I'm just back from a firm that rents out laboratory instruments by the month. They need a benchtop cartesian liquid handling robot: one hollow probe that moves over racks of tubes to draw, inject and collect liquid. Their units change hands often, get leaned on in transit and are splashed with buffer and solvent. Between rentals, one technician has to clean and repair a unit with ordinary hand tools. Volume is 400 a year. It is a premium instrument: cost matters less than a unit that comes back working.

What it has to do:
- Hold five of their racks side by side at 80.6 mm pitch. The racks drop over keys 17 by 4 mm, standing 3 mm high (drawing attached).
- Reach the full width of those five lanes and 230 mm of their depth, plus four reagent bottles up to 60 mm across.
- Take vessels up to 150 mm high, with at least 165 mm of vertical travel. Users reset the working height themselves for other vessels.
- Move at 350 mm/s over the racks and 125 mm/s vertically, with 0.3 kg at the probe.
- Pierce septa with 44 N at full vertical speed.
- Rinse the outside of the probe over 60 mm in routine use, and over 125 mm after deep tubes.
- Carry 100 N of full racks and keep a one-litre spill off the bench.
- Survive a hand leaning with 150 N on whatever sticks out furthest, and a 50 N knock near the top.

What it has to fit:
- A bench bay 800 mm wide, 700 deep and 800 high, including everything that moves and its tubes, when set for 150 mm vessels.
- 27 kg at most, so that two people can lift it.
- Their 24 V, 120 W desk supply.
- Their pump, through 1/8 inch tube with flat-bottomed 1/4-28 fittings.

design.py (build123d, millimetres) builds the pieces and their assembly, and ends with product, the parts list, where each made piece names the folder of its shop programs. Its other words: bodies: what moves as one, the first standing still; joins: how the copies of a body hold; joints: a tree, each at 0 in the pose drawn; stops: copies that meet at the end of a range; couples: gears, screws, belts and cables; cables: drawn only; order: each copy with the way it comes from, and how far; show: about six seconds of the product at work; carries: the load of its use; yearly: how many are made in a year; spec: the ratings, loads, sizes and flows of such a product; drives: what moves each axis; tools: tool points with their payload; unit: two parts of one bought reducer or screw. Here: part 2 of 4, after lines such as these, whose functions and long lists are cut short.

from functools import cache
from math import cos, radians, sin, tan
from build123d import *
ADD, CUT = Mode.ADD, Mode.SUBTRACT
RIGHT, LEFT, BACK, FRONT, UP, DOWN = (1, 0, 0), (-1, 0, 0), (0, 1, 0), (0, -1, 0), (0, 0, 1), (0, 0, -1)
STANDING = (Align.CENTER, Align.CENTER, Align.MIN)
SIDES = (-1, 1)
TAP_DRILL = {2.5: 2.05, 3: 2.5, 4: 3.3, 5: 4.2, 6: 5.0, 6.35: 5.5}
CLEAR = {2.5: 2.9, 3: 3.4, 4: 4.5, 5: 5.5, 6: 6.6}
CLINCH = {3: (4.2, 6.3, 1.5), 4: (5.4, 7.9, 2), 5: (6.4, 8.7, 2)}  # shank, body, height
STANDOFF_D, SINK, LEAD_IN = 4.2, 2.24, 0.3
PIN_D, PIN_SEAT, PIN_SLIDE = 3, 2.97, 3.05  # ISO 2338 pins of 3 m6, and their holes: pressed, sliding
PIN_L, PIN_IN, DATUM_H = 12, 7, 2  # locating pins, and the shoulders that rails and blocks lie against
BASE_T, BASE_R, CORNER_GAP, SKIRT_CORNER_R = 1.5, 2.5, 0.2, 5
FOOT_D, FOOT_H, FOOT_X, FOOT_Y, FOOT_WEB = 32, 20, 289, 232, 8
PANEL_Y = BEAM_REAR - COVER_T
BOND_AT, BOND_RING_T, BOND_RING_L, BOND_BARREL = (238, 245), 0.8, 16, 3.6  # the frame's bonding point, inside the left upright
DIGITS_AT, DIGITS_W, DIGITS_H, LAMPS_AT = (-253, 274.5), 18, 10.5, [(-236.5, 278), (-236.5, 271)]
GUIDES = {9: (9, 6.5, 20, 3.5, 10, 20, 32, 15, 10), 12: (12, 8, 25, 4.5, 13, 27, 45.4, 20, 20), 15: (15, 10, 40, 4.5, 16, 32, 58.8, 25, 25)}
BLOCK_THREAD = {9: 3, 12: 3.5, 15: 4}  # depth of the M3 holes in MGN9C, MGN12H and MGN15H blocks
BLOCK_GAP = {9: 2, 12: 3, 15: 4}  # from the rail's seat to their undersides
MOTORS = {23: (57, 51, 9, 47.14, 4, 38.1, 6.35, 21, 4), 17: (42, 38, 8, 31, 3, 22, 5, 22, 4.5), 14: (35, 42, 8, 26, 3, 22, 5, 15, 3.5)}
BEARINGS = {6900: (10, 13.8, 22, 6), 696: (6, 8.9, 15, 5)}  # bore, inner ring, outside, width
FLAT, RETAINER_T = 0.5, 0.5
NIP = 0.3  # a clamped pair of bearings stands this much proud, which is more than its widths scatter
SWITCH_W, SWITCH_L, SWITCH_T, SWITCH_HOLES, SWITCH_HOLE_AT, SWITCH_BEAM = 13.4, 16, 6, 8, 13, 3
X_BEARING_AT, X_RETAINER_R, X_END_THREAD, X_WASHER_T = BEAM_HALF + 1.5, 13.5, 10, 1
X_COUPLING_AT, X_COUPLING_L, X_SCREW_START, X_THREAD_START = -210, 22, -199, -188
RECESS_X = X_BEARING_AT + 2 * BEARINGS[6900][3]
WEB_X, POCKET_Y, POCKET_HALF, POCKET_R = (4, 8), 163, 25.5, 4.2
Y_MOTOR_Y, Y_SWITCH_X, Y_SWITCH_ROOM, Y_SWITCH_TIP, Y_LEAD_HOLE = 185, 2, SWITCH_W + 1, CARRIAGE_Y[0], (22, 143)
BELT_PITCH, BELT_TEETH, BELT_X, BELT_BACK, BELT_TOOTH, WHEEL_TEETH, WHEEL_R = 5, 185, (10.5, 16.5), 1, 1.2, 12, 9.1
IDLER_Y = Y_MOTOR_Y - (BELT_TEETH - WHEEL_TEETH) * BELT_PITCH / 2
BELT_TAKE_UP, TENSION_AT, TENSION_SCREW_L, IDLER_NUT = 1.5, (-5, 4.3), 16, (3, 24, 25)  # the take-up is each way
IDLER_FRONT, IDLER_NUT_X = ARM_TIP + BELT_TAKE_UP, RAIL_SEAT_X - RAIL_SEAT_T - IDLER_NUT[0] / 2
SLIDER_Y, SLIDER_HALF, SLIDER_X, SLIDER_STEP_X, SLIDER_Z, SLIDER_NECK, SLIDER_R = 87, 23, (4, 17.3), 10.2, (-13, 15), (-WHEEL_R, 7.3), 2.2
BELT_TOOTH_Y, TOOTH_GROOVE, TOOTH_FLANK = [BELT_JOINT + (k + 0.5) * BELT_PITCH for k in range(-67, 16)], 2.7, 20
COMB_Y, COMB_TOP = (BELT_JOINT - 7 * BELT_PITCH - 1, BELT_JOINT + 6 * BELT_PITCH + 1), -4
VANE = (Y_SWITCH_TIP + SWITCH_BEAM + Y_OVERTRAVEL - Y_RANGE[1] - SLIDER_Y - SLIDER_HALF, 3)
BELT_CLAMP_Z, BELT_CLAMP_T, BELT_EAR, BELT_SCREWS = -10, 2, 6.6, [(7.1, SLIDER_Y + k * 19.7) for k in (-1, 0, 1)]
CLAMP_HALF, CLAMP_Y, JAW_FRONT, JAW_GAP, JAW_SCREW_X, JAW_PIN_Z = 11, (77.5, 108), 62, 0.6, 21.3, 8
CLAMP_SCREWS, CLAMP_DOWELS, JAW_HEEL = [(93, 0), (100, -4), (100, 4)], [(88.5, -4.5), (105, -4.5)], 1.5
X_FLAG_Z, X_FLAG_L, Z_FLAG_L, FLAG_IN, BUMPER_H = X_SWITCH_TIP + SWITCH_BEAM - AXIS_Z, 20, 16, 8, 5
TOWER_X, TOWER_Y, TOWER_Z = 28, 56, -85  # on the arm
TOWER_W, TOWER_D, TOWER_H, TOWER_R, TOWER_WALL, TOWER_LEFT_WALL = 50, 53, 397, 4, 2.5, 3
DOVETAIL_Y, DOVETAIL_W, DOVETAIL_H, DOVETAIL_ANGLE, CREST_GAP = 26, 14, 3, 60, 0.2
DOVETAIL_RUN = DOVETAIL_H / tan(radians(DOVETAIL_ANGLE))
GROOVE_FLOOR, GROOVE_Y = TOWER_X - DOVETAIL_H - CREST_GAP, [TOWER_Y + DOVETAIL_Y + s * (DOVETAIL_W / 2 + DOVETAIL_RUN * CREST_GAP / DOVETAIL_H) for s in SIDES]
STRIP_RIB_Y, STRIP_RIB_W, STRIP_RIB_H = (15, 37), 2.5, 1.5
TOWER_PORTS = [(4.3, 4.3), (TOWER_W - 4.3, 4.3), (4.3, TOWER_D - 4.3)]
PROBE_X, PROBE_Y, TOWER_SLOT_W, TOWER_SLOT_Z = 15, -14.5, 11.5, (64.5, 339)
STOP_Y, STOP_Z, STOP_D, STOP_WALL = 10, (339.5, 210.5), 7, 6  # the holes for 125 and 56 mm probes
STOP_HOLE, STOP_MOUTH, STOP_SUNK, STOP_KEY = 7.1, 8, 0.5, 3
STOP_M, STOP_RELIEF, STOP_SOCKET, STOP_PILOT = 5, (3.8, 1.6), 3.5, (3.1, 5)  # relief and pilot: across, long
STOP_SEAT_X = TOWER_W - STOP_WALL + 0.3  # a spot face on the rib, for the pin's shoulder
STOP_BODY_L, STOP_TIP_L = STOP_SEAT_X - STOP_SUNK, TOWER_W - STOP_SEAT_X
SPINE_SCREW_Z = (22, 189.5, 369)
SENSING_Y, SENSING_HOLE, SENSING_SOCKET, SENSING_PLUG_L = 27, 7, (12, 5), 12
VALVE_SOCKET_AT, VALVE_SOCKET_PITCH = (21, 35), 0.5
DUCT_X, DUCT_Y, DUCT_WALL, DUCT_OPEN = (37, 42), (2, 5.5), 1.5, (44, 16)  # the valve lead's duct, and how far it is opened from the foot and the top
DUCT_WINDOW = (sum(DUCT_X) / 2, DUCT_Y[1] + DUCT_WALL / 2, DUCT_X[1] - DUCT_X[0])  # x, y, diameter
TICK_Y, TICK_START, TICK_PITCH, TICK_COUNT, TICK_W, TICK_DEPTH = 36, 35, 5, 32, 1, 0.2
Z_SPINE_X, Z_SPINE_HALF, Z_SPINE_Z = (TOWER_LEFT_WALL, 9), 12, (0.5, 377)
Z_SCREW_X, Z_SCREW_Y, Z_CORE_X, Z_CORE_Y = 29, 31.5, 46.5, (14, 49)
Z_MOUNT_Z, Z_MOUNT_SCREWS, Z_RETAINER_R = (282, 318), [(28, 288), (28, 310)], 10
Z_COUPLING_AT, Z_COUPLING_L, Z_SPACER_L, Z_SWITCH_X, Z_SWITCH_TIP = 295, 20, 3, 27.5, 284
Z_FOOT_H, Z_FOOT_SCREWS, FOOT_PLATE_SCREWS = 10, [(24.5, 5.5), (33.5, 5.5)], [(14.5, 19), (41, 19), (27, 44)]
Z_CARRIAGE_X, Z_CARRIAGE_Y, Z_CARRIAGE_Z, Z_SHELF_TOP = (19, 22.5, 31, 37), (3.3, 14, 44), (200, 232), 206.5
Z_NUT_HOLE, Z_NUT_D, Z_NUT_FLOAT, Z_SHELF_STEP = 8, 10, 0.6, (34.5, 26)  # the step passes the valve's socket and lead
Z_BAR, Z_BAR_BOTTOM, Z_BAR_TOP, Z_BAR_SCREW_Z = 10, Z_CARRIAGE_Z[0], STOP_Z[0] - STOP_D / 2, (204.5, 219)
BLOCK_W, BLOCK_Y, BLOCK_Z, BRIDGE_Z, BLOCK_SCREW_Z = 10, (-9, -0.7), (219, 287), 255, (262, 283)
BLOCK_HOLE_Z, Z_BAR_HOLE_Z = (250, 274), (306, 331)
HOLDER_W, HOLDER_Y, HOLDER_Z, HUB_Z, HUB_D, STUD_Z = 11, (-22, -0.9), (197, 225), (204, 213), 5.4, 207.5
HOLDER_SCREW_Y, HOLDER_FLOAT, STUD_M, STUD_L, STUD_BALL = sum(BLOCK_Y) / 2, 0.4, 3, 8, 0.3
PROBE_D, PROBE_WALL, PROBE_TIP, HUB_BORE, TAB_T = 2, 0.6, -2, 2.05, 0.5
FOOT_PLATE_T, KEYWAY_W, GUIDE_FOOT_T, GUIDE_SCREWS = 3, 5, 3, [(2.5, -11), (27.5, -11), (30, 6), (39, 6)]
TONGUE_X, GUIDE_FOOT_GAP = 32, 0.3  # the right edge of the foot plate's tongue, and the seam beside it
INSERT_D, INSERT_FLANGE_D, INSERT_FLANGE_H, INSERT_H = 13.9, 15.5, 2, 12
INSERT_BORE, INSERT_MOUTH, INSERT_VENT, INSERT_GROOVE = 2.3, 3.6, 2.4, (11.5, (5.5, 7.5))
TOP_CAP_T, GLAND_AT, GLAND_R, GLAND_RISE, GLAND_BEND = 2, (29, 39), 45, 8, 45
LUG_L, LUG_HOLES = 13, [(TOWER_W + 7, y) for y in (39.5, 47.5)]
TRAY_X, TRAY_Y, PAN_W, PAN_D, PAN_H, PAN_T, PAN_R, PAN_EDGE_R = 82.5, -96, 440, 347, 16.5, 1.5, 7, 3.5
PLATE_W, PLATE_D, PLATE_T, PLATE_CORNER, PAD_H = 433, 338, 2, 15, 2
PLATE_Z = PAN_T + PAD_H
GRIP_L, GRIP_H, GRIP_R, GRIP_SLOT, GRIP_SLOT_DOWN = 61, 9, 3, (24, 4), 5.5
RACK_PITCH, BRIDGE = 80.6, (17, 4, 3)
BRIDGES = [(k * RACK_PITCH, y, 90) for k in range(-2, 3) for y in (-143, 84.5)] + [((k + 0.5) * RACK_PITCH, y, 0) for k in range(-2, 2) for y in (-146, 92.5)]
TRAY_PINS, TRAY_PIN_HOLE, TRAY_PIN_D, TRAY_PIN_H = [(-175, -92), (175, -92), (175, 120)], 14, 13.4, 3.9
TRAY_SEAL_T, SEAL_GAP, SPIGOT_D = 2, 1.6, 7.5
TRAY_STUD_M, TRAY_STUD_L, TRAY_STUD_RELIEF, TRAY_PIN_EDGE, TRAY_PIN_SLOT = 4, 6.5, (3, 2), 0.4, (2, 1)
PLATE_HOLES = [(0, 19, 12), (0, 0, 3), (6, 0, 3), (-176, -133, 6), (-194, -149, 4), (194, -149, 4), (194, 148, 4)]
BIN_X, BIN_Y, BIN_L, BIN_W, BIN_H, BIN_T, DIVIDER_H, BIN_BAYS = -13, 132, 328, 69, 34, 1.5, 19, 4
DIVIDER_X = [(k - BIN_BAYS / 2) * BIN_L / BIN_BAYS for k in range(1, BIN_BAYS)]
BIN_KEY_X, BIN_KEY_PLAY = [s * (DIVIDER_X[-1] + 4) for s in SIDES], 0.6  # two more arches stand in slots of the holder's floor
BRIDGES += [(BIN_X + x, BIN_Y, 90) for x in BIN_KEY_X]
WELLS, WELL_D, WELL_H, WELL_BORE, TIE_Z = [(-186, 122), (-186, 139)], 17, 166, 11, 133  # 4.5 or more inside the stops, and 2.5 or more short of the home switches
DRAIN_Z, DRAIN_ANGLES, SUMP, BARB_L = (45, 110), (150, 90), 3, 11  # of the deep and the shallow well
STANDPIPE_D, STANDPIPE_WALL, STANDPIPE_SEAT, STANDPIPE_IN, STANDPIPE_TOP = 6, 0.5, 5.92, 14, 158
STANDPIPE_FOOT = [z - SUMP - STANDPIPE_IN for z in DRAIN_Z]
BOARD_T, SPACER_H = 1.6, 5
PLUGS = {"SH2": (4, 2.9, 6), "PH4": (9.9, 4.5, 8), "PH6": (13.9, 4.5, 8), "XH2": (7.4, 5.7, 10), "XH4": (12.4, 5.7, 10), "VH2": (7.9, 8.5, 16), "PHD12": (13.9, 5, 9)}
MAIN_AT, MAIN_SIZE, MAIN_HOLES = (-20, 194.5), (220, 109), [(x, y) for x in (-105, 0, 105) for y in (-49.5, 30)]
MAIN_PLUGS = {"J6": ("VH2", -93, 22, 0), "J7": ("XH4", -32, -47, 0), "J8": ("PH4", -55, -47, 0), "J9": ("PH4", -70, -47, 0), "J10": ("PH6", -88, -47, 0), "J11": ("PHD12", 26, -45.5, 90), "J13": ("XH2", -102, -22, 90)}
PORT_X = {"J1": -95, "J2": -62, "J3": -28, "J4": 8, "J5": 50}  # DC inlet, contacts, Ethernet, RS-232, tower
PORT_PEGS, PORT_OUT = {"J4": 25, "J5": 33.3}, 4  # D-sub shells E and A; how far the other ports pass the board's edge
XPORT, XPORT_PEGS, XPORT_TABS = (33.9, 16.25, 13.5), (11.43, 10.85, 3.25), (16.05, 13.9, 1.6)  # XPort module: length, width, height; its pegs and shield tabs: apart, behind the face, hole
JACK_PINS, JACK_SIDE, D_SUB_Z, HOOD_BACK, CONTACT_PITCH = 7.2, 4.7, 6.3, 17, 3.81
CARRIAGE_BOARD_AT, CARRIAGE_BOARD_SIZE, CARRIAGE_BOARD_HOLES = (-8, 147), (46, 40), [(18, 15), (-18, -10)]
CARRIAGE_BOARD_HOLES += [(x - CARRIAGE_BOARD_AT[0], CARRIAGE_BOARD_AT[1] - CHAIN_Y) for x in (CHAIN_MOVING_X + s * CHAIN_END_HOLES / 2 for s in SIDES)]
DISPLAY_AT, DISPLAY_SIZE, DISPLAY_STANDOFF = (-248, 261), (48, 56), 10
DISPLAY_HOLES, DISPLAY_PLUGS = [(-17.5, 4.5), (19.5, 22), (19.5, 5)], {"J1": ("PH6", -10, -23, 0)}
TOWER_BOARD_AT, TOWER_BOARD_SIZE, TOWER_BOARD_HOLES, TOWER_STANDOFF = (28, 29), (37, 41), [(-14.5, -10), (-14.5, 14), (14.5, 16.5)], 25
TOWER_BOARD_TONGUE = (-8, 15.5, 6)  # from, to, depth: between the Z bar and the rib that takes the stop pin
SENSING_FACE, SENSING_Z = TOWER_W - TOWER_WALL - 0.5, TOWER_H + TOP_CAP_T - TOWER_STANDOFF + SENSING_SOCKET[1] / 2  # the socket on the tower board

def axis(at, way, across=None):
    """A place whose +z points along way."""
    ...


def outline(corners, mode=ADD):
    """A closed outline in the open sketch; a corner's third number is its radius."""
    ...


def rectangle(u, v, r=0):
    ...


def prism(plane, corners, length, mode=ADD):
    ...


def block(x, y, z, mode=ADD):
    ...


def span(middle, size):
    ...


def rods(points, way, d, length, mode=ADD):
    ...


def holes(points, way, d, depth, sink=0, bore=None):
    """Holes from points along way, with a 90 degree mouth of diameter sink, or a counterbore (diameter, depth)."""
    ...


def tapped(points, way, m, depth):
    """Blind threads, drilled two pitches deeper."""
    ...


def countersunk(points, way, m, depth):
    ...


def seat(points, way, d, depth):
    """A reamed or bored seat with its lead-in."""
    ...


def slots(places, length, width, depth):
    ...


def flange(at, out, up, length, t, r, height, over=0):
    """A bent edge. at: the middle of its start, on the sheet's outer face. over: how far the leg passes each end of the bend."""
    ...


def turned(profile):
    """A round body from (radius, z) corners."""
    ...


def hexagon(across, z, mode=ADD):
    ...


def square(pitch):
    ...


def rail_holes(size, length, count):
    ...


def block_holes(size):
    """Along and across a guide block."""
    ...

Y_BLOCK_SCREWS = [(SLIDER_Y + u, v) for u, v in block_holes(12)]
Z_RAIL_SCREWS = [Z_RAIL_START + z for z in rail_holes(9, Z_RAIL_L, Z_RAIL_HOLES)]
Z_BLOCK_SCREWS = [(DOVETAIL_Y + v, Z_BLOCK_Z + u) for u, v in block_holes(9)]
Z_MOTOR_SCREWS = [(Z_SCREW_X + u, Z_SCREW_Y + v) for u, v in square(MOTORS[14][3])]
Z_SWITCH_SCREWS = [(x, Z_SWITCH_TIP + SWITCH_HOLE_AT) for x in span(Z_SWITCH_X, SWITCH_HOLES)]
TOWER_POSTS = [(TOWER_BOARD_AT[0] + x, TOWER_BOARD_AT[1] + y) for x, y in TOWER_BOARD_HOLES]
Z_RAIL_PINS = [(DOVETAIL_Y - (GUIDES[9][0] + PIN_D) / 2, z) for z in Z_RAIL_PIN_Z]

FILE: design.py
def make_idler_nut():
    """Lies in the hollow behind the rail's seat, and slides with the idler"""
    thick, long, wide = IDLER_NUT
    with BuildPart() as nut:
        block(span(IDLER_NUT_X, thick), (IDLER_FRONT, IDLER_FRONT + long), span(0, wide))
        holes([(IDLER_NUT_X + thick / 2, IDLER_Y, 0)], LEFT, 3, thick)
    return nut.part


def make_y_slider():
    """Hangs by a lip on the Y block's side. Its neck passes between the belt's strands, and its vane enters the home switch.

    The comb under the neck has the T5 tooth's flanks, and bears on six teeth of each belt end: 86 N, against 51 N in a stall
    """
    (front, rear), (low, top), r, vane = span(SLIDER_Y, 2 * SLIDER_HALF), SLIDER_Z, SLIDER_R, VANE[1] / 2
    neck, side, flank = Plane.YZ.offset(SLIDER_STEP_X), GUIDES[12][5] / 2, TOOTH_GROOVE / 2
    bosses = [c for y in span(SLIDER_Y, GUIDES[12][8]) for c in ((y - 4, BELT_CLAMP_Z, r), (y - 4, low), (y + 4, low), (y + 4, BELT_CLAMP_Z, r))]
    with BuildPart() as slider:
        prism(Plane.YZ.offset(SLIDER_X[0]), [(front, top), (front, BELT_CLAMP_Z), *bosses, (rear, BELT_CLAMP_Z), (rear, -vane, r), (rear + VANE[0], -vane),
                                             (rear + VANE[0], vane), (rear, vane, r), (rear, top)], SLIDER_STEP_X - SLIDER_X[0])
        block((SLIDER_X[0] - DATUM_H, SLIDER_X[0]), (front, rear), (side, top))
        prism(neck, [(COMB_Y[0], SLIDER_NECK[0]), (COMB_Y[1], SLIDER_NECK[0]), (COMB_Y[1], COMB_TOP), (rear, COMB_TOP, r), (rear, SLIDER_NECK[1]),
                     (front, SLIDER_NECK[1]), (front, COMB_TOP, r), (COMB_Y[0], COMB_TOP)], SLIDER_X[1] - SLIDER_STEP_X)
        with BuildSketch(neck):
            for y in (y for y in BELT_TOOTH_Y if COMB_Y[0] < y < COMB_Y[1]):
                outline([(y - flank, -WHEEL_R), (y + flank, -WHEEL_R), (y, flank / tan(radians(TOOTH_FLANK)) - WHEEL_R, 0.9)])
        extrude(amount=SLIDER_X[1] - SLIDER_STEP_X, dir=RIGHT, mode=CUT)
        seat([(SLIDER_X[1], y, z) for y, z in CLAMP_DOWELS], LEFT, PIN_SLIDE, 5)
        holes([(SLIDER_X[1], y, z) for y, z in Y_BLOCK_SCREWS], LEFT, CLEAR[3], SLIDER_X[1] - SLIDER_X[0], bore=(6, SLIDER_X[1] - SLIDER_X[0] - 3))
        tapped([(SLIDER_X[1], y, z) for y, z in CLAMP_SCREWS], LEFT, 3, 6)
        tapped([(x, y, BELT_CLAMP_Z) for x, y in BELT_SCREWS], UP, 2.5, 7)
    return slider.part


def make_belt_clamp():
    """Squeezes the backs of the belt's two ends by 0.1 onto the slider's comb"""
    near, far = SLIDER_X[0] + 0.2, BELT_X[1] + 0.3
    ears = [c for _, y in BELT_SCREWS for a, b in [span(y, BELT_EAR)] for c in ((BELT_X[0], a, 0.5), (near, a), (near, b), (BELT_X[0], b, 0.5))]
    with BuildPart() as plate:
        prism(Plane.XY.offset(BELT_CLAMP_Z - BELT_CLAMP_T), [(far, COMB_Y[1], 1), (far, COMB_Y[0], 1), (BELT_X[0], COMB_Y[0]), *ears, (BELT_X[0], COMB_Y[1])], BELT_CLAMP_T)
        holes([(x, y, BELT_CLAMP_Z) for x, y in BELT_SCREWS], DOWN, CLEAR[2.5], BELT_CLAMP_T)
    return plate.part


def dovetail_groove():
    """Takes the tower's rib by its flanks, clear of its crest."""
    mouth = span(TOWER_Y + DOVETAIL_Y, DOVETAIL_W - 2 * DOVETAIL_RUN)
    prism(Plane.XY.offset(-CLAMP_HALF), [(TOWER_X, mouth[0]), (TOWER_X, mouth[1]), (GROOVE_FLOOR, GROOVE_Y[1]), (GROOVE_FLOOR, GROOVE_Y[0])], 2 * CLAMP_HALF, CUT)


def make_tower_clamp():
    with BuildPart() as clamp:
        block((SLIDER_X[1], TOWER_X), CLAMP_Y, span(0, 2 * CLAMP_HALF))
        dovetail_groove()
        holes([(TOWER_X, y, z) for y, z in CLAMP_SCREWS], LEFT, CLEAR[3], TOWER_X - SLIDER_X[1], bore=(6, 3.2))
        tapped([(JAW_SCREW_X, CLAMP_Y[0], 0)], BACK, 4, 9.6)
        seat([(JAW_SCREW_X, CLAMP_Y[0], s * JAW_PIN_Z) for s in SIDES], BACK, PIN_SEAT, 8)
        seat([(SLIDER_X[1], y, z) for y, z in CLAMP_DOWELS], RIGHT, PIN_SEAT, 5)
    return clamp.part


def make_clamp_jaw():
    """A lever: it stands on its heel, and the screw draws its toe onto the dovetail. The pins only guide it."""
    back, depth = SLIDER_X[1] + 0.2, CLAMP_Y[0] - JAW_GAP - JAW_FRONT
    with BuildPart() as jaw:
        block((back, TOWER_X), (JAW_FRONT, JAW_FRONT + depth), span(0, 2 * CLAMP_HALF))
        block((back, back + JAW_HEEL), (JAW_FRONT, CLAMP_Y[0]), span(0, 2 * CLAMP_HALF))
        dovetail_groove()
        holes([(JAW_SCREW_X, JAW_FRONT, 0)], BACK, CLEAR[4], depth)
        holes([(JAW_SCREW_X, JAW_FRONT, s * JAW_PIN_Z) for s in SIDES], BACK, CLEAR[3], depth)
    return jaw.part


# Tower

def tower_section():
    w, d, wall, left, boss = TOWER_W, TOWER_D, TOWER_WALL, TOWER_LEFT_WALL, 7.5
    crest, root = span(DOVETAIL_Y, DOVETAIL_W), span(DOVETAIL_Y, DOVETAIL_W - 2 * DOVETAIL_RUN)
    duct = (DUCT_X[0] - DUCT_WALL, DUCT_Y[1] + DUCT_WALL)
    with BuildSketch() as section:
        outline(rectangle((0, w), (0, d), TOWER_R))
        outline([(0, root[0]), (0, root[1]), (-DOVETAIL_H, crest[1], 0.4), (-DOVETAIL_H, crest[0], 0.4)])
        for y in STRIP_RIB_Y:
            outline(rectangle((w - 1, w + STRIP_RIB_H), span(y, STRIP_RIB_W), 0.5))
        outline([(left, boss), (boss, boss, 2.5), (boss, wall), (duct[0], wall), (*duct, DUCT_WALL), (w - STOP_WALL, duct[1]), (w - STOP_WALL, Z_CORE_Y[0] - 0.3, 1), (w - wall, Z_CORE_Y[0] - 0.3), (w - wall, d - wall, 1.5),
                 (boss, d - wall), (boss, d - boss, 2.5), (left, d - boss)], CUT)
        outline(rectangle(DUCT_X, DUCT_Y, 0.6), CUT)
        with Locations(*TOWER_PORTS):
            Circle(TAP_DRILL[3] / 2, mode=CUT)
    return section.sketch


def tick_length(k):
    return 3 if k % 2 else 5


def make_tower_housing():
    with BuildPart() as tower:
        extrude(tower_section(), TOWER_H, dir=UP)
        slots([axis((PROBE_X, 0, sum(TOWER_SLOT_Z) / 2), BACK, UP)], TOWER_SLOT_Z[1] - TOWER_SLOT_Z[0], TOWER_SLOT_W, TOWER_WALL)
        countersunk([(-DOVETAIL_H, DOVETAIL_Y, z) for z in SPINE_SCREW_Z], RIGHT, 4, DOVETAIL_H + TOWER_LEFT_WALL)
        holes([(0, STOP_Y, z) for z in STOP_Z], RIGHT, STOP_HOLE, STOP_SEAT_X, sink=STOP_MOUTH)
        holes([(STOP_SEAT_X, STOP_Y, z) for z in STOP_Z], RIGHT, STOP_M, STOP_TIP_L)
        holes([(TOWER_W, SENSING_Y, SENSING_Z)], LEFT, SENSING_HOLE, TOWER_WALL)  # the level sensing plug passes clear of the wall
        holes([(TOWER_W, *VALVE_SOCKET_AT)], LEFT, 5, TOWER_WALL)  # M5 x 0.5, for the valve's round socket
        holes([(x, y, TOWER_H) for x, y in TOWER_PORTS], DOWN, 3, 9)
        for z, way, depth in zip((0, TOWER_H), (UP, DOWN), DUCT_OPEN):  # where the valve lead enters and leaves its duct
            holes([(*DUCT_WINDOW[:2], z)], way, DUCT_WINDOW[2], depth)
            with Locations(axis((*DUCT_WINDOW[:2], z + way[2] * depth), way)):
                Cone(DUCT_WINDOW[2] / 2, 0, DUCT_WINDOW[2] / 2 / tan(radians(59)), align=STANDING, mode=CUT)  # the drill's point
        with BuildSketch(Plane.YZ):  # the height scale
            for k in range(TICK_COUNT):
                with Locations((TICK_Y + tick_length(k) / 2, TICK_START + k * TICK_PITCH)):
                    SlotOverall(tick_length(k), TICK_W)
        extrude(amount=TICK_DEPTH, mode=CUT)
    return tower.part


def make_stop_pin():
    """Headless, for a hex key. Its shoulder tightens on the rib that holds its thread, and its body slides in the left wall, so it can't draw the tower's walls together."""
    r, top, tip, (neck, relief), (pilot, deep) = STOP_D / 2, STOP_BODY_L, STOP_M / 2, STOP_RELIEF, STOP_PILOT
    with BuildPart() as pin:
        turned([(0, -STOP_TIP_L), (neck / 2, -STOP_TIP_L), (tip, tip - neck / 2 - STOP_TIP_L), (tip, -relief), (neck / 2, -relief), (neck / 2, 0),
                (r, 0), (r, top - LEAD_IN), (r - LEAD_IN, top), (0, top)])
        holes([(0, 0, top)], DOWN, pilot, deep, sink=pilot + 2 * LEAD_IN)
        with Locations(axis((0, 0, top - deep), DOWN)):
            Cone(pilot / 2, 0, pilot / 2 / tan(radians(59)), align=STANDING, mode=CUT)  # the drill's point
        hexagon(STOP_KEY, (top - STOP_SOCKET, top), CUT)
    return pin.part


def make_z_spine():
    """The flat bar on which the Z drive is built"""
    back, thick = Z_SPINE_X[0], Z_SPINE_X[1] - Z_SPINE_X[0]
    with BuildPart() as bar:
        block(Z_SPINE_X, span(DOVETAIL_Y, 2 * Z_SPINE_HALF), Z_SPINE_Z)
        holes([(back, DOVETAIL_Y, z) for z in Z_RAIL_SCREWS], RIGHT, 3, thick)
        seat([(back, y, z) for y, z in Z_RAIL_PINS], RIGHT, PIN_SEAT, thick)  # the rail lies against two pins
        holes([(back, DOVETAIL_Y, z) for z in SPINE_SCREW_Z], RIGHT, 4, thick)
        countersunk([(back, y, z) for y, z in Z_MOUNT_SCREWS + Z_FOOT_SCREWS], RIGHT, 3, thick)
    return bar.part

def make_z_motor_mount():
    """Holds the NEMA 14 motor, the coupling and the located bearing pair"""
    (low, high), centre = Z_MOUNT_Z, (Z_SCREW_X, Z_SCREW_Y)
    outside, width = BEARINGS[696][2:]
    with BuildPart() as mount:
        prism(Plane.XY.offset(low), rectangle((Z_SPINE_X[1], Z_CORE_X), Z_CORE_Y, 1), high - low)
        holes([(*centre, low)], UP, 12.5, high - low)
        seat([(*centre, low)], UP, outside, 2 * width)  # ISO 15 bearing 696
        holes([(*centre, high)], DOWN, 18, high - Z_COUPLING_AT + 1)
        seat([(*centre, high)], DOWN, MOTORS[14][5] + 0.1, 2.5)
        holes([(x, y, low) for x, y in Z_MOTOR_SCREWS], UP, CLEAR[3], high - low, bore=(6, high - low - 8))
        retainers = [(Z_SCREW_X, Z_SCREW_Y + s * Z_RETAINER_R, low) for s in SIDES]
        tapped(retainers, UP, 3, 7)
        holes(retainers, UP, 7.5, NIP)
        tapped([(Z_SPINE_X[1], y, z) for y, z in Z_MOUNT_SCREWS], RIGHT, 3, 7)
        tapped([(x, Z_CORE_Y[0], z) for x, z in Z_SWITCH_SCREWS], BACK, 3, 5)
        holes([(Z_SCREW_X, Z_CORE_Y[1], Z_COUPLING_AT + z) for z in (4, Z_COUPLING_L - 4)], FRONT, 4.5, Z_CORE_Y[1] - Z_SCREW_Y)
    return mount.part


def make_z_foot_block():
    """The floating bearing's seat, and the foot plate's threads"""
    centre, (outside, width) = (Z_SCREW_X, Z_SCREW_Y, Z_FOOT_H), BEARINGS[696][2:]
    with BuildPart() as foot:
        prism(Plane.XY, rectangle((Z_SPINE_X[1], Z_CORE_X), Z_CORE_Y, 1), Z_FOOT_H)
        holes([centre], DOWN, 12.5, Z_FOOT_H)
        seat([centre], DOWN, outside, width + 0.5)  # ISO 15 bearing 696
        tapped([(Z_SPINE_X[1], y, z) for y, z in Z_FOOT_SCREWS], RIGHT, 3, 7)
        tapped([(x, y, 0) for x, y in FOOT_PLATE_SCREWS], UP, 3, 6)
    return foot.part


def make_z_carriage():
    """Joins the Z block, the nut and the bar"""
    (back, plate, strip, shelf), (front, edge, rear), (low, high) = Z_CARRIAGE_X, Z_CARRIAGE_Y, Z_CARRIAGE_Z
    with BuildPart() as carriage:
        block((back, plate), (front, rear), Z_CARRIAGE_Z)
        prism(Plane.YZ.offset(back), [(front, low), (rear, low), (rear, Z_SHELF_TOP), (edge, Z_SHELF_TOP, 2.2), (edge, high), (front, high)], strip - back)
        block((back, Z_SHELF_STEP[0]), (edge, rear), (low, Z_SHELF_TOP))
        block((back, shelf), (Z_SHELF_STEP[1], rear), (low, Z_SHELF_TOP))
        countersunk([(plate, y, z) for y, z in Z_BLOCK_SCREWS], LEFT, 3, plate - back)
        holes([(strip, front + Z_BAR / 2, z) for z in Z_BAR_SCREW_Z], LEFT, CLEAR[3], strip - back, bore=(6, 3.2))
        holes([(Z_SCREW_X, Z_SCREW_Y, low)], UP, Z_NUT_D + Z_NUT_FLOAT, Z_SHELF_TOP - low)
        holes([(Z_SCREW_X, Z_SCREW_Y + s * Z_NUT_HOLE, low) for s in SIDES], UP, 3, Z_SHELF_TOP - low)
        seat([(Z_SWITCH_X, Z_CORE_Y[0] - SWITCH_T / 2, high)], DOWN, PIN_SEAT, FLAG_IN + 1)
    return carriage.part


def make_z_bar():
    """Runs behind the slot, up to the stop pin."""
    right, front = Z_CARRIAGE_X[0], Z_CARRIAGE_Y[0]
    with BuildPart() as bar:
        block((right - Z_BAR, right), (front, front + Z_BAR), (Z_BAR_BOTTOM, Z_BAR_TOP))
        holes([(right, front + Z_BAR / 2, z) for z in Z_BAR_SCREW_Z], LEFT, 3, Z_BAR)
        holes([(PROBE_X, front, z) for z in BLOCK_SCREW_Z + Z_BAR_HOLE_Z], BACK, 3, Z_BAR)
    return bar.part


def make_mounting_block():
    with BuildPart() as body:
        block(span(PROBE_X, BLOCK_W), BLOCK_Y, BLOCK_Z)
        block(span(PROBE_X, BLOCK_W), (BLOCK_Y[1], Z_CARRIAGE_Y[0]), (BRIDGE_Z, BLOCK_Z[1]))
        holes([(PROBE_X, BLOCK_Y[0], z) for z in BLOCK_SCREW_Z], BACK, CLEAR[3], Z_CARRIAGE_Y[0] - BLOCK_Y[0], bore=(6, 3.3))
        tapped([(PROBE_X, HOLDER_SCREW_Y, BLOCK_Z[0])], UP, 4, 10)
        holes([(PROBE_X - BLOCK_W / 2, HOLDER_SCREW_Y, z) for z in BLOCK_HOLE_Z], RIGHT, 2.4, BLOCK_W)
        holes([(PROBE_X, BLOCK_Y[0], sum(BLOCK_SCREW_Z) / 2)], BACK, 1.5, 2)
    return body.part


def make_probe_holder():
    """Insulates the probe. It floats on its screw, so that the probe is lined up with the guide insert before it is tightened."""
    low, high = HOLDER_Z
    with BuildPart() as holder:
        block(span(PROBE_X, HOLDER_W), HOLDER_Y, HOLDER_Z)
        block(span(PROBE_X, HOLDER_W), (BLOCK_Y[0] - HOLDER_FLOAT, 0), (BLOCK_Z[0], high), CUT)
        holes([(PROBE_X, HOLDER_SCREW_Y, BLOCK_Z[0])], DOWN, 4 + 2 * HOLDER_FLOAT, BLOCK_Z[0] - low)
        holes([(PROBE_X, PROBE_Y, high)], DOWN, TAP_DRILL[6.35], high - HUB_Z[0], bore=(6.35, 14))  # 1/4-28 UNF flat-bottom port
        holes([(PROBE_X, PROBE_Y, low)], UP, PROBE_D + 0.4, HUB_Z[0] - low)
        holes([(PROBE_X, HOLDER_Y[0], STUD_Z)], BACK, STUD_M, PROBE_Y - HOLDER_Y[0])
    return holder.part


def make_sensing_tab():
    """A 2.8 mm push-on tab, bent away from the holder."""
    with BuildPart() as tab:
        prism(Plane.XZ, rectangle((-3.5, 3.5), (-3.5, 5), 1), TAB_T)
        flange((0, 0, 5), UP, FRONT, 2.8, TAB_T, TAB_T, 6.5)
        holes([(0, 0, 0)], FRONT, CLEAR[STUD_M], TAB_T)
    return tab.part


def make_probe():
    """A septum-piercing probe, 2 with a bore of 0.8. Z stalls at 65 N. With the guide as a pin the probe bows at 78 N or more once its tip is out; the insert's long bore then holds it to 150 N."""
    length = HUB_Z[1] - PROBE_TIP
    with BuildPart() as probe:
        rods([(0, 0, -PROBE_D)], UP, PROBE_D, length + PROBE_D)
        holes([(0, 0, -PROBE_D)], UP, PROBE_D - 2 * PROBE_WALL, length + PROBE_D)
        split(bisect_by=Plane(origin=(0, 0, 0), z_dir=(-1, 0, 1)))  # the bevelled tip
    return probe.part


def make_probe_hub():
    r, h, bore = HUB_D / 2, HUB_Z[1] - HUB_Z[0], HUB_BORE / 2
    with BuildPart() as hub:
        turned([(bore, 0), (r, 0), (r, h - LEAD_IN), (r - LEAD_IN, h), (bore, h)])
    return hub.part


def make_top_cap():
    """Closes the tower; the lug on the right and the ear on the left anchor tubes and leads."""
    t, r, root, ear_w, ear_h = TOP_CAP_T, TOWER_R, -DOVETAIL_H, 25, 27
    with BuildPart() as cap:
        prism(Plane.XY.offset(TOWER_H), [(0, 0, r), (TOWER_W, 0, r), (TOWER_W, 34, 2), (TOWER_W + LUG_L, 34, r), (TOWER_W + LUG_L, TOWER_D, r), (0, TOWER_D, r)], t)
        block((root, 0), span(DOVETAIL_Y, ear_w), (TOWER_H, TOWER_H + t))
        flange((root, DOVETAIL_Y, TOWER_H + t), LEFT, DOWN, ear_w, t, t, ear_h)
        fillet(cap.edges().filter_by(Axis.X).group_by(Axis.Z)[0], 3)
        holes([(root - 2 * t, DOVETAIL_Y + y, TOWER_H - 15 + z) for y, z in ((-5, 0), (5, 0), (0, -5), (0, 5))], RIGHT, 3.5, t)
        holes([(x, y, TOWER_H) for x, y in TOWER_PORTS], UP, CLEAR[3], t)
        holes([(x, y, TOWER_H) for x, y in TOWER_POSTS], UP, STANDOFF_D, t)
        holes([(*GLAND_AT, TOWER_H)], UP, 12.2, t)
        holes([(x, y, TOWER_H) for x, y in LUG_HOLES], UP, 4, t)
    return cap.part


def keyway(top, depth):
    """From the insert's hole back to under the holder's screw, for its 3 mm key."""
    slots([axis((PROBE_X, (PROBE_Y + HOLDER_SCREW_Y) / 2, top), DOWN, BACK)], HOLDER_SCREW_Y - PROBE_Y + KEYWAY_W, KEYWAY_W, depth)


def make_foot_plate():
    r = TOWER_R
    with BuildPart() as plate:
        prism(Plane.XY.offset(-FOOT_PLATE_T), [(-2, -17, r), (7, -24, 8), (23, -24, 8), (TONGUE_X, -17, r), (TONGUE_X, 0, POCKET_R), (TOWER_W, 0, r), (TOWER_W, TOWER_D, r), (0, TOWER_D, r), (0, 0), (-2, -6, r)], FOOT_PLATE_T)
        holes([(PROBE_X, PROBE_Y, 0)], DOWN, INSERT_D + 0.1, FOOT_PLATE_T)
        keyway(0, FOOT_PLATE_T)
        holes([(x, y, 0) for x, y in GUIDE_SCREWS], DOWN, 3, FOOT_PLATE_T)
        countersunk([(x, y, -FOOT_PLATE_T) for x, y in FOOT_PLATE_SCREWS], UP, 3, FOOT_PLATE_T)
    return plate.part


def make_guide_foot():
    """Lies under the foot plate, and rises flush with it beside the tongue."""
    top, bottom, pad, gap = -FOOT_PLATE_T, -FOOT_PLATE_T - GUIDE_FOOT_T, TONGUE_X + GUIDE_FOOT_GAP, -GUIDE_FOOT_GAP
    with BuildPart() as foot:
        prism(Plane.XY.offset(bottom), [(-2.5, -17, 3), (7, -24, 8), (23, -24, 8), (pad, -18), (TOWER_W, -16, 10), (TOWER_W, 11, 4), (26, 11, 4), (22, 1, POCKET_R), (10, 1, 3), (6, -4, POCKET_R), (-2.5, -5, 3)], -bottom)
        prism(Plane.XY.offset(top), [(-10, -30), (pad, -30), (pad, gap, POCKET_R - GUIDE_FOOT_GAP), (TOWER_W + 10, gap), (TOWER_W + 10, 20), (-10, 20)], FOOT_PLATE_T, CUT)
        holes([(PROBE_X, PROBE_Y, top)], DOWN, 12, GUIDE_FOOT_T)
        seat([(PROBE_X, PROBE_Y, top)], DOWN, INSERT_FLANGE_D + 0.1, INSERT_FLANGE_H)
        keyway(top, GUIDE_FOOT_T)
        countersunk([(x, y, bottom) for x, y in GUIDE_SCREWS], UP, 3, GUIDE_FOOT_T)
        holes([(x, y, 0) for x, y in ((36, -11), (44, -6))], DOWN, CLEAR[3], -bottom)  # for the optional fraction valve
    return foot.part


def make_guide_insert():
    r, wide, bore, mouth, root, groove = INSERT_D / 2, INSERT_FLANGE_D / 2, INSERT_BORE / 2, INSERT_MOUTH / 2, INSERT_GROOVE[0] / 2, INSERT_GROOVE[1]
    with BuildPart() as insert:
        turned([(bore, 0), (wide, 0), (wide, INSERT_FLANGE_H), (r, INSERT_FLANGE_H), (r, groove[0]), (root, groove[0]), (root, groove[1]), (r, groove[1]),
                (r, INSERT_H - 0.5), (r - 0.5, INSERT_H), (mouth, INSERT_H), (bore, INSERT_H - mouth + bore)])
        holes([(-3.5, 0, INSERT_H)], DOWN, INSERT_VENT, INSERT_H)
    return insert.part


# Tray

def make_drip_pan():
    with BuildPart() as pan:
        prism(Plane.XY, rectangle(span(0, PAN_W), span(0, PAN_D), PAN_R), PAN_H)
        fillet(pan.edges().group_by(Axis.Z)[0], PAN_EDGE_R)
        offset(amount=-PAN_T, openings=pan.faces().sort_by(Axis.Z)[-1])
        holes([(x, y, 0) for x, y in TRAY_PINS], UP, CLEAR[4], PAN_T)
    return pan.part


def make_locator_plate():
    t, rim, (l, w, h) = PLATE_T, PAN_H - PLATE_Z, BRIDGE
    width, depth = PLATE_W - 4 * t, PLATE_D - 4 * t
    arch = [(-l / 2, 0), (h - l / 2, h), (l / 2 - h, h), (l / 2, 0)]
    with BuildPart() as plate:
        block(span(0, width), span(0, depth), (0, t))
        for s in SIDES:
            flange((s * width / 2, 0, 0), (s, 0, 0), UP, PLATE_D - 2 * PLATE_CORNER, t, t, rim)
            flange((0, s * depth / 2, 0), (0, s, 0), UP, PLATE_W - 2 * PLATE_CORNER, t, t, rim)
            wall, grip = Plane.YZ.offset(s * (PLATE_W - t) / 2 - t / 2), span(0, GRIP_L)
            prism(wall, [(grip[0], rim), (grip[1], rim), (grip[1], rim + GRIP_H, GRIP_R), (grip[0], rim + GRIP_H, GRIP_R)], t)
            slots([wall.location * Pos(0, rim + GRIP_H - GRIP_SLOT_DOWN)], *GRIP_SLOT, t)
        for x, y, angle in BRIDGES:
            side = Plane(Pos(x, y) * Rot(0, 0, angle) * Plane.XZ.location).offset(-w / 2)
            prism(side, [(u, v + t) for u, v in arch], w)
            prism(side, arch, w, CUT)
        holes([(x, y, 0) for x, y in TRAY_PINS], UP, TRAY_PIN_HOLE, t)
        holes([(x, y, 0) for x, y in WELLS], UP, CLEAR[3], t)
        for x, y, d in PLATE_HOLES:
            holes([(x, y, 0)], UP, d, t)
    return plate.part


@cache
def make_tray_pin():
    """Solid, so that nothing seeps through it. Its stud screws the pan to the deck, its head locates the plate, and its spigot sets the squeeze of the seal round the pan's hole."""
    r, h, edge, stud, neck, relief = TRAY_PIN_D / 2, TRAY_PIN_H, TRAY_PIN_EDGE, TRAY_STUD_M / 2, TRAY_STUD_RELIEF[0] / 2, TRAY_STUD_RELIEF[1]
    with BuildPart() as pin:
        turned([(0, -TRAY_STUD_L), (neck, -TRAY_STUD_L), (stud, stud - neck - TRAY_STUD_L), (stud, -relief), (neck, -relief), (neck, 0),
                (SPIGOT_D / 2, 0), (SPIGOT_D / 2, SEAL_GAP), (r, SEAL_GAP), (r, h - edge), (r - edge, h), (0, h)])
        block(span(0, 2 * TRAY_PIN_D), span(0, TRAY_PIN_SLOT[0]), (h - TRAY_PIN_SLOT[1], h), CUT)
    return pin.part


def make_bottle_holder():
    t = BIN_T
    length, width = BIN_L - 4 * t, BIN_W - 4 * t
    with BuildPart() as holder:
        block(span(0, length), span(0, width), (0, t))
        for s in SIDES:
            flange((s * length / 2, 0, 0), (s, 0, 0), UP, width, t, t, BIN_H, t - CORNER_GAP)
            flange((0, s * width / 2, 0), (0, s, 0), UP, length, t, t, BIN_H, 2 * t)
            slots([axis((x, s * BIN_W / 2, 12.5), (0, -s, 0), UP) for x in DIVIDER_X], 10, t, t)  # plug welds
        for x in BIN_KEY_X:
            block(span(x, BRIDGE[1] + BIN_KEY_PLAY), span(0, BRIDGE[0] + BIN_KEY_PLAY), (0, t), CUT)
    return holder.part


@cache
def make_divider():
    half, cut = BIN_W / 2 - BIN_T, BIN_T + 0.5
    with BuildPart() as divider:
        prism(Plane.YZ.offset(-BIN_T / 2), [(-half, DIVIDER_H), (-half, BIN_T + cut), (cut - half, BIN_T), (half - cut, BIN_T), (half, BIN_T + cut), (half, DIVIDER_H)], BIN_T)
    return divider.part


def rinse_well(drain):
    """The probe rinses in the standpipe: the liquid rises round it, spills over the pipe's top and runs down to the drain."""
    r, bore, grip, floor = WELL_D / 2, WELL_BORE / 2, STANDPIPE_SEAT / 2, drain - SUMP
    with BuildPart() as well:
        turned([(0, 0), (r, 0), (r, WELL_H - 0.5), (r - 0.5, WELL_H), (bore + 0.5, WELL_H), (bore, WELL_H - 0.5), (bore, floor),
                (grip, floor - (bore - grip) / tan(radians(59))), (grip, floor - STANDPIPE_IN), (0, floor - STANDPIPE_IN)])
        tapped([(0, 0, 0)], UP, 3, 10)
        holes([(r, 0, drain)], LEFT, 5, r)
    return well.part


def make_deep_well():
    return rinse_well(DRAIN_Z[0])


def make_shallow_well():
    return rinse_well(DRAIN_Z[1])


def standpipe(foot):
    with BuildPart() as pipe:
        turned(rectangle((STANDPIPE_D / 2 - STANDPIPE_WALL, STANDPIPE_D / 2), (foot, STANDPIPE_TOP)))
    return pipe.part


def make_deep_standpipe():
    """Washes 125 mm of the probe"""
    return standpipe(STANDPIPE_FOOT[0])


def make_shallow_standpipe():
    """Washes 60 mm of the probe"""
    return standpipe(STANDPIPE_FOOT[1])


# Boards, bare

def board_edge(size, tongue=None):
    """Its corners; a tongue is what two notches leave of the front edge."""
    corners = rectangle(span(0, size[0]), span(0, size[1]))
    if not tongue:
        return corners
    (left, front), (right, _), (start, end, depth) = corners[0], corners[1], tongue
    y = front + depth
    return [(left, y), (start - 1, y), (start, y - 1), (start, front), (end, front), (end, y - 1), (end + 1, y), (right, y), *corners[2:]]


def board(size, screw_holes, pin_holes=(), tongue=None):
    with BuildPart() as bare:
        prism(Plane.XY, board_edge(size, tongue), BOARD_T)
        holes([(x, y, 0) for x, y in screw_holes], UP, 3.2, BOARD_T)
        for x, y, length, width, turn in pin_holes:
            if length > width:
                slots([Pos(x, y) * Rot(0, 0, turn)], length, width, BOARD_T)
            else:
                holes([(x, y, 0)], UP, width, BOARD_T)
    return bare.part


def make_main_board():
    edge, jack, (_, switch_x, switch_y, _) = MAIN_SIZE[1] / 2, PORT_X["J1"], MAIN_PLUGS["J6"]
    pegs = [(x, edge - 3.6) for ref, pitch in PORT_PEGS.items() for x in span(PORT_X[ref], pitch)]
    blades = [(jack, edge - JACK_PINS - 3, 3, 1, 0), (jack, edge - JACK_PINS + 3, 3, 1, 0), (jack - JACK_SIDE, edge - JACK_PINS, 3, 1, 90)]
    posts = [(x, edge + PORT_OUT - behind, d, d, 0) for apart, behind, d in (XPORT_PEGS, XPORT_TABS) for x in span(PORT_X["J3"], apart)]
    return board(MAIN_SIZE, MAIN_HOLES + pegs, blades + posts + [(x, switch_y, 1.7, 1.7, 0) for x in span(switch_x, 3.96)])


def make_display_board():
    return board(DISPLAY_SIZE, DISPLAY_HOLES)


def make_carriage_board():
    return board(CARRIAGE_BOARD_SIZE, CARRIAGE_BOARD_HOLES)


def make_tower_board():
    return board(TOWER_BOARD_SIZE, TOWER_BOARD_HOLES, tongue=TOWER_BOARD_TONGUE)


# Bought: fasteners

def shank(m, length, top=0):
    return [(m / 2, top), (m / 2, -length + 0.12 * m), (0.38 * m, -length), (0, -length)]


@cache
def cap_screw(m, length):
    head, key = {3: (5.5, 2.5), 4: (7, 3), 6: (10, 5)}[m]
    with BuildPart() as screw:
        turned([(0, m), (0.45 * head, m), (head / 2, 0.9 * m), (head / 2, 0), *shank(m, length)])
        hexagon(key, (0.45 * m, m), CUT)
    return screw.part


@cache
def button_screw(m, length):
    head, key, high = {2.5: (4.7, 1.5, 1.4), 3: (5.7, 2, 1.65), 4: (7.6, 2.5, 2.2), 5: (9.5, 3, 2.75)}[m]
    with BuildPart() as screw:
        turned([(0, high), (0.33 * head, high, high), (head / 2, 0.2 * high), (head / 2, 0), *shank(m, length)])
        hexagon(key, (0.3 * high, high), CUT)
    return screw.part


@cache
def sunk_screw(m, length):
    with BuildPart() as screw:
        turned([(0, 0), (SINK * m / 2, 0), *shank(m, length, -(SINK - 1) * m / 2)])
        hexagon({3: 2, 4: 2.5, 5: 3}[m], (-0.44 * m, 0), CUT)
    return screw.part


@cache
def set_screw(m, length):
    with BuildPart() as screw:
        turned([(0, 0), *shank(m, length)])
        hexagon(m / 2, (-m / 2, 0), CUT)
    return screw.part


@cache
def dowel(d, length):
    with BuildPart() as pin:
        turned([(0, 0), (d / 2 - 0.3, 0), (d / 2, 0.3), (d / 2, length - 0.3), (d / 2 - 0.3, length), (0, length)])
    return pin.part


@cache
def sleeve(bore, outside, length):
    with BuildPart() as ring:
        turned(rectangle((bore / 2, outside / 2), (0, length)))
    return ring.part


@cache
def hex_nut(bore, across, high):
    with BuildPart() as nut:
        hexagon(across, (0, high))
        holes([(0, 0, 0)], UP, bore, high)
    return nut.part


@cache
def clinch_nut(m):
    stub, body, high = CLINCH[m]
    with BuildPart() as nut:
        turned([(m / 2, -0.9), (stub / 2, -0.9), (stub / 2, 0), (body / 2, 0), (body / 2, high), (m / 2, high)])
    return nut.part


def make_sensing_stud():
    """A threaded spring plunger with its ball, at the origin, pressed in by half of its 0.6 travel."""
    with BuildPart() as stud:
        turned([(0, STUD_BALL + STUD_L), (STUD_M / 2, STUD_BALL + STUD_L), (STUD_M / 2, STUD_BALL + 0.4), (0.38 * STUD_M, STUD_BALL), (0, STUD_BALL)])
        with Locations((0, 0, STUD_M / 4)):
            Sphere(STUD_M / 4)
        hexagon(STUD_M / 2, (STUD_BALL + STUD_L - 1.5, STUD_BALL + STUD_L), CUT)
    return stud.part


@cache
def bumper(d, high):
    with BuildPart() as pad:
        turned([(0, 0), (d / 2, 0), (0.42 * d, -high), (0, -high)])
    return pad.part


@cache
def make_foot():
    with BuildPart() as foot:
        turned([(2.6, FOOT_H), (FOOT_D / 2, FOOT_H), (FOOT_D / 2 - 1, 0, 2), (5.5, 0), (5.5, FOOT_H - FOOT_WEB), (2.6, FOOT_H - FOOT_WEB)])
    return foot.part


# Bought: guides and drives

def rail_section(size, play=0):
    w, h = GUIDES[size][0] / 2 + play, GUIDES[size][1]
    side = [(w, 0), (w, 0.55 * h), (w - 0.1 * h, 0.65 * h), (w, 0.75 * h), (w, h + play)]
    return side + [(-y, z) for y, z in side[::-1]]


@cache
def rail(size, length, count):
    """Along x from its start, on z = 0."""
    with BuildPart() as track:
        prism(Plane.YZ, rail_section(size), length)
        holes([(x, 0, GUIDES[size][1]) for x in rail_holes(size, length, count)], DOWN, 3.5, GUIDES[size][1], bore=(6, GUIDES[size][3]))
    return track.part


@cache
def guide_block(size):
    high, wide, long = GUIDES[size][4:7]
    with BuildPart() as slide:
        block(span(0, 0.68 * long), span(0, wide), (BLOCK_GAP[size], high))
        block(span(0, long), span(0, wide - 0.6), (BLOCK_GAP[size], high - 0.4))  # ball returns and wipers
        prism(Plane.YZ.offset(-long / 2), rail_section(size, 0.03), long, CUT)
        holes([(x, y, high) for x, y in block_holes(size)], DOWN, 3, BLOCK_THREAD[size])
    return slide.part


def motor_thread(nema):
    return {23: 8, 17: 5, 14: 5}[nema]


def stator(nema):
    """Face on z = 0, shaft toward +z, encoder at the back."""
    frame, body, encoder, pitch, m, pilot, shaft, _, corner = MOTORS[nema]
    with BuildPart() as motor:
        for z, cut in (((-body, 8 - body), corner), ((8 - body, -9), corner + 2), ((-9, 0), corner)):
            with BuildSketch(Plane.XY.offset(z[0])) as section:
                Rectangle(frame, frame)
                chamfer(section.vertices(), cut)
            extrude(amount=z[1] - z[0])
        prism(Plane.XY.offset(-body - encoder), rectangle(span(0, frame), span(0, frame), frame / 5), encoder)
        rods([(0, 0, 0)], UP, pilot, 2)
        holes([(0, 0, 2)], DOWN, shaft + 0.06, 6)
        holes([(0, 0, -4)], DOWN, 0.55 * frame + 0.4, body - 8)
        holes([(x, y, 0) for x, y in square(pitch)], DOWN, m, motor_thread(nema))
    return motor.part


def rotor(nema):
    frame, body, _, _, _, _, shaft, length, _ = MOTORS[nema]
    with BuildPart() as spindle:
        turned([(0, 4.05 - body), (0.275 * frame, 4.05 - body), (0.275 * frame, -4.05), (shaft / 2, -4.05), (shaft / 2, length - LEAD_IN), (shaft / 2 - LEAD_IN, length), (0, length)])
        block((shaft / 2 - FLAT, shaft), span(0, shaft), (4, length), CUT)
    return spindle.part


def coupling(outside, length, first, second):
    """A beam coupling along z, with a set screw 4 from each end on its +x side."""
    with BuildPart() as body:
        turned([(first / 2, 0), (outside / 2, 0), (outside / 2, length), (second / 2, length), (second / 2, length / 2), (first / 2, length / 2)])
        for z in (-1.5, 0, 1.5):  # the helical slit as three grooves
            with BuildSketch(Plane.XZ):
                outline(rectangle((outside / 2 - 1.5, outside), span(length / 2 + z, 0.5)))
            revolve(axis=Axis.Z, mode=CUT)
        holes([(outside / 2, 0, z) for z in (4, length - 4)], LEFT, 3, outside / 2)
    return body.part


def make_x_lead_screw():
    """Along z, which is the product's x. A screw and washer in its end clamp the bearings' inner rings against its shoulder."""
    bore, end = BEARINGS[6900][0], RECESS_X - NIP
    with BuildPart() as screw:
        turned([(0, X_SCREW_START), (3.7, X_SCREW_START), (4, X_SCREW_START + LEAD_IN), (4, X_THREAD_START), (6, X_THREAD_START + 2), (6, X_BEARING_AT), (bore / 2, X_BEARING_AT),
                (bore / 2, end - LEAD_IN), (bore / 2 - LEAD_IN, end), (0, end)])
        block((4 - FLAT, 6), (-4, 4), (X_SCREW_START, X_THREAD_START - 1), CUT)
        tapped([(0, 0, end)], DOWN, 4, X_END_THREAD)
    return screw.part


def make_z_lead_screw():
    bore, _, _, width = BEARINGS[696]
    low, top = Z_FOOT_H - width - 2, Z_COUPLING_AT + 7
    with BuildPart() as screw:
        turned([(0, low), (2.7, low), (bore / 2, low + LEAD_IN), (bore / 2, Z_FOOT_H), (4, Z_FOOT_H), (4, Z_MOUNT_Z[0]), (bore / 2, Z_MOUNT_Z[0]),
                (bore / 2, top - LEAD_IN), (2.7, top), (0, top)])
        block((bore / 2 - FLAT, 4), (-4, 4), (Z_COUPLING_AT + 1, top), CUT)
    return screw.part


def flanged_nut(screw, body, length, wide, thick, hole_at, m, play):
    """Flange on z = 0, body below; the holes lie along y."""
    with BuildPart() as nut:
        prism(Plane.XY, rectangle(span(0, wide), span(0, 2 * hole_at + 2 * m + (m - 3) * 3), 3), thick)
        rods([(0, 0, 0)], DOWN, body, length)
        holes([(0, 0, thick)], DOWN, screw + 0.1, thick + length)
        holes([(0, s * hole_at, 0) for s in SIDES], UP, m + play, thick)
    return nut.part


@cache
def bearing_ring(number, inner):
    bore, ring, outside, width = BEARINGS[number]
    with BuildPart() as race:
        if inner:
            turned(rectangle((bore / 2, ring / 2), (0, width)))
        else:
            r, shield, c = ring / 2 + 0.05, outside / 2 - 1.3, LEAD_IN
            turned([(r, c), (shield, c), (shield, 0), (outside / 2 - c, 0), (outside / 2, c), (outside / 2, width - c), (outside / 2 - c, width), (shield, width), (shield, width - c), (r, width - c)])
    return race.part


def belt_wheel(bore, hub):
    """A flanged T5 wheel along z, which is the arm's x."""
    near, far = BELT_X[0] - 0.2, BELT_X[1] + 0.2
    with BuildPart() as wheel:
        with BuildSketch(Plane.XY.offset(near)):
            Circle(WHEEL_R)
            with PolarLocations(WHEEL_R, WHEEL_TEETH):
                Trapezoid(3.2, 2 * BELT_TOOTH + 0.2, 75, rotation=90, mode=CUT)
        extrude(amount=far - near)
        rods([(0, 0, near - 1), (0, 0, far)], UP, 21, 1)
        if hub:
            rods([(0, 0, far)], UP, 15, hub)
            holes([(7.5, 0, far + hub / 2 + 0.5)], LEFT, 3, 7.5)
        holes([(0, 0, near - 1)], UP, bore, 20)
    return wheel.part

def make_belt():
    """T5, 6 wide, threaded in as one length whose ends butt in the slider; drawn closed, with teeth along the two strands only"""
    with BuildPart() as belt:
        with BuildSketch(Plane.YZ.offset(BELT_X[0])):
            with Locations(((IDLER_Y + Y_MOTOR_Y) / 2, 0)):
                SlotCenterToCenter(Y_MOTOR_Y - IDLER_Y, 2 * (WHEEL_R + BELT_BACK))
                SlotCenterToCenter(Y_MOTOR_Y - IDLER_Y, 2 * WHEEL_R, mode=CUT)
            for s in SIDES:
                with Locations(*[(y, s * (WHEEL_R - BELT_TOOTH / 2)) for y in BELT_TOOTH_Y]):
                    Trapezoid(2.65, BELT_TOOTH, 70, rotation=90 + 90 * s)
        extrude(amount=BELT_X[1] - BELT_X[0])
    return belt.part


# Bought: electrics and plumbing

@cache
def make_home_switch():
    """On z = 0; the fork's tips at the origin, its lead toward +y."""
    with BuildPart() as fork:
        block(span(0, SWITCH_W), (0, SWITCH_L), (0, SWITCH_T))
        block((-3, 3), (0, 6.5), (0, SWITCH_T), CUT)
        holes([(x, SWITCH_HOLE_AT, 0) for x in span(0, SWITCH_HOLES)], UP, 3.2, SWITCH_T)
    return fork.part


@cache
def plug(kind):
    """A keyed board header with its plug in it."""
    long, wide, high = PLUGS[kind]
    with BuildPart() as pair:
        block(span(0, long), span(0, wide), (0, high - 2))
        block(span(0, long - 0.6), span(0, wide - 0.8), (high - 2, high))
        block(span(0, long / 3), (-wide / 2, 0.5 - wide / 2), (2, high - 2), CUT)
    return pair.part


def port(long, wide, high, mouth, mouth_z):
    """A right-angle socket on z = 0, with its face through the board's edge at y = 0."""
    with BuildPart() as socket:
        block(span(0, wide), (PORT_OUT - long, PORT_OUT), (0, high))
        block(span(0, mouth[0]), (PORT_OUT - 8, PORT_OUT), span(mouth_z, mouth[1]), CUT)
    return socket.part


def make_dc_inlet():
    with BuildPart() as jack:
        block((-4.5, 4.5), (-11, 3.5), (0, 11))
        holes([(0, 3.5, 6.5)], FRONT, 6.3, 9)
        rods([(0, -5.5, 6.5)], BACK, 2.5, 8)
    return jack.part


def make_contact_plug():
    """The screw terminals, about their header's origin."""
    with BuildPart() as body:
        block(span(0, 30.54), (-3.5, 4), span(3.7, 4.9))  # grips in the header
        block(span(0, 31.3), (4, 12.5), (0, 11))
        holes([((k - 3.5) * CONTACT_PITCH, 8.5, 11) for k in range(8)], DOWN, 2.8, 1)
    return body.part


def d_shape(wide, grow=0):
    return [(-wide / 2 - grow + 0.7, -4 - grow, 2), (wide / 2 + grow - 0.7, -4 - grow, 2), (wide / 2 + grow + 0.3, 4 + grow, 2), (-wide / 2 - grow - 0.3, 4 + grow, 2)]


def d_screws(ref, y):
    return [(x, y, D_SUB_Z) for x in span(0, PORT_PEGS[ref])]


def d_socket(ref, flange_w, shell_w):
    face = PANEL_Y - MAIN_AT[1] - MAIN_SIZE[1] / 2
    with BuildPart() as socket:
        block(span(0, flange_w), (-11, face), (0, 12.5))
        prism(Plane.XZ.offset(-8).shift_origin((0, 8, D_SUB_Z)), d_shape(shell_w), 7)
        holes(d_screws(ref, face), FRONT, 3, 6.5)
    return socket.part


def make_tower_plug():
    """A 15-way D plug in a right-angle hood, about the socket's origin."""
    with BuildPart() as hood:
        prism(Plane.XZ.offset(-HOOD_BACK), rectangle((-20, 20), (-1.5, 24), 3), HOOD_BACK - 4)
        prism(Plane.XZ.offset(-8).shift_origin((0, 8, D_SUB_Z)), d_shape(24.7, 0.05), 5, CUT)  # D-sub shell, size A
        holes(d_screws("J5", HOOD_BACK), FRONT, 3.2, HOOD_BACK - 4)
        rods([(0, 11, 24)], UP, 10, 10)
    return hood.part


def make_power_switch():
    with BuildPart() as rocker:
        block(span(0, 7.8), span(0, 4.8), (-17.1, -11))
        block(span(0, 19), span(0, 12.7), (-11, 0))
        block(span(0, 21), span(0, 15), (0, 2))
        prism(Plane.XZ.offset(-5), [(-8.3, 2), (8.3, 2), (8.3, 5.1), (0, 3.1), (-8.3, 3.1)], 10)
    return rocker.part


def make_ring_terminal():
    """On z = 0, with its barrel toward -y."""
    with BuildPart() as ring:
        rods([(0, 0, 0)], UP, 8, BOND_RING_T)
        block(span(0, BOND_BARREL), (-BOND_RING_L / 2, 0), (0, BOND_RING_T))
        prism(Plane.XZ.offset(BOND_RING_L / 2), rectangle(span(0, BOND_BARREL), (0, BOND_BARREL), 1.2), BOND_RING_L / 2)
        holes([(0, 0, 0)], UP, 4.3, BOND_RING_T)
    return ring.part


def make_digits():
    with BuildPart() as digits:
        block(span(0, DIGITS_W), span(0, DIGITS_H), (0, DISPLAY_STANDOFF))
    return digits.part


@cache
def make_lamp():
    with BuildPart() as lamp:
        turned([(0, 0), (2.1, 0), (2.1, 6), (1.5, 6), (1.5, DISPLAY_STANDOFF + 0.7, 1.4), (0, DISPLAY_STANDOFF + 0.7)])
    return lamp.part


def make_sensing_socket():
    """A moulded 2.5 mm jack socket on the tower board, along z with its face at the origin."""
    long, wide = SENSING_SOCKET
    with BuildPart() as socket:
        block(span(0, wide), span(0, wide), (-long, 0))
        holes([(0, 0, 0)], DOWN, 2.5, long - 0.5)
    return socket.part


def make_sensing_plug():
    with BuildPart() as jack:
        turned([(0, -11), (0.8, -11), (1.27, -10), (1.27, 0), (3, 0), (3, SENSING_PLUG_L - 3), (1.5, SENSING_PLUG_L), (0, SENSING_PLUG_L)])
    return jack.part


def make_valve_socket():
    """A round M5 socket; both its poles stand in an insert, insulated from the shell."""
    with BuildPart() as socket:
        turned([(0, -8), (2, -8), (2, -5), (2.5, -5), (2.5, 0), (3, 0), (3, 4), (2.25, 4), (2.25, 1), (0, 1)])
        hexagon(7, (0, 1))
        rods([(0, 0, 1)], UP, 3, 2.8)
        holes([(s * 0.75, 0, 3.8) for s in SIDES], DOWN, 0.6, 2.5)
    return socket.part
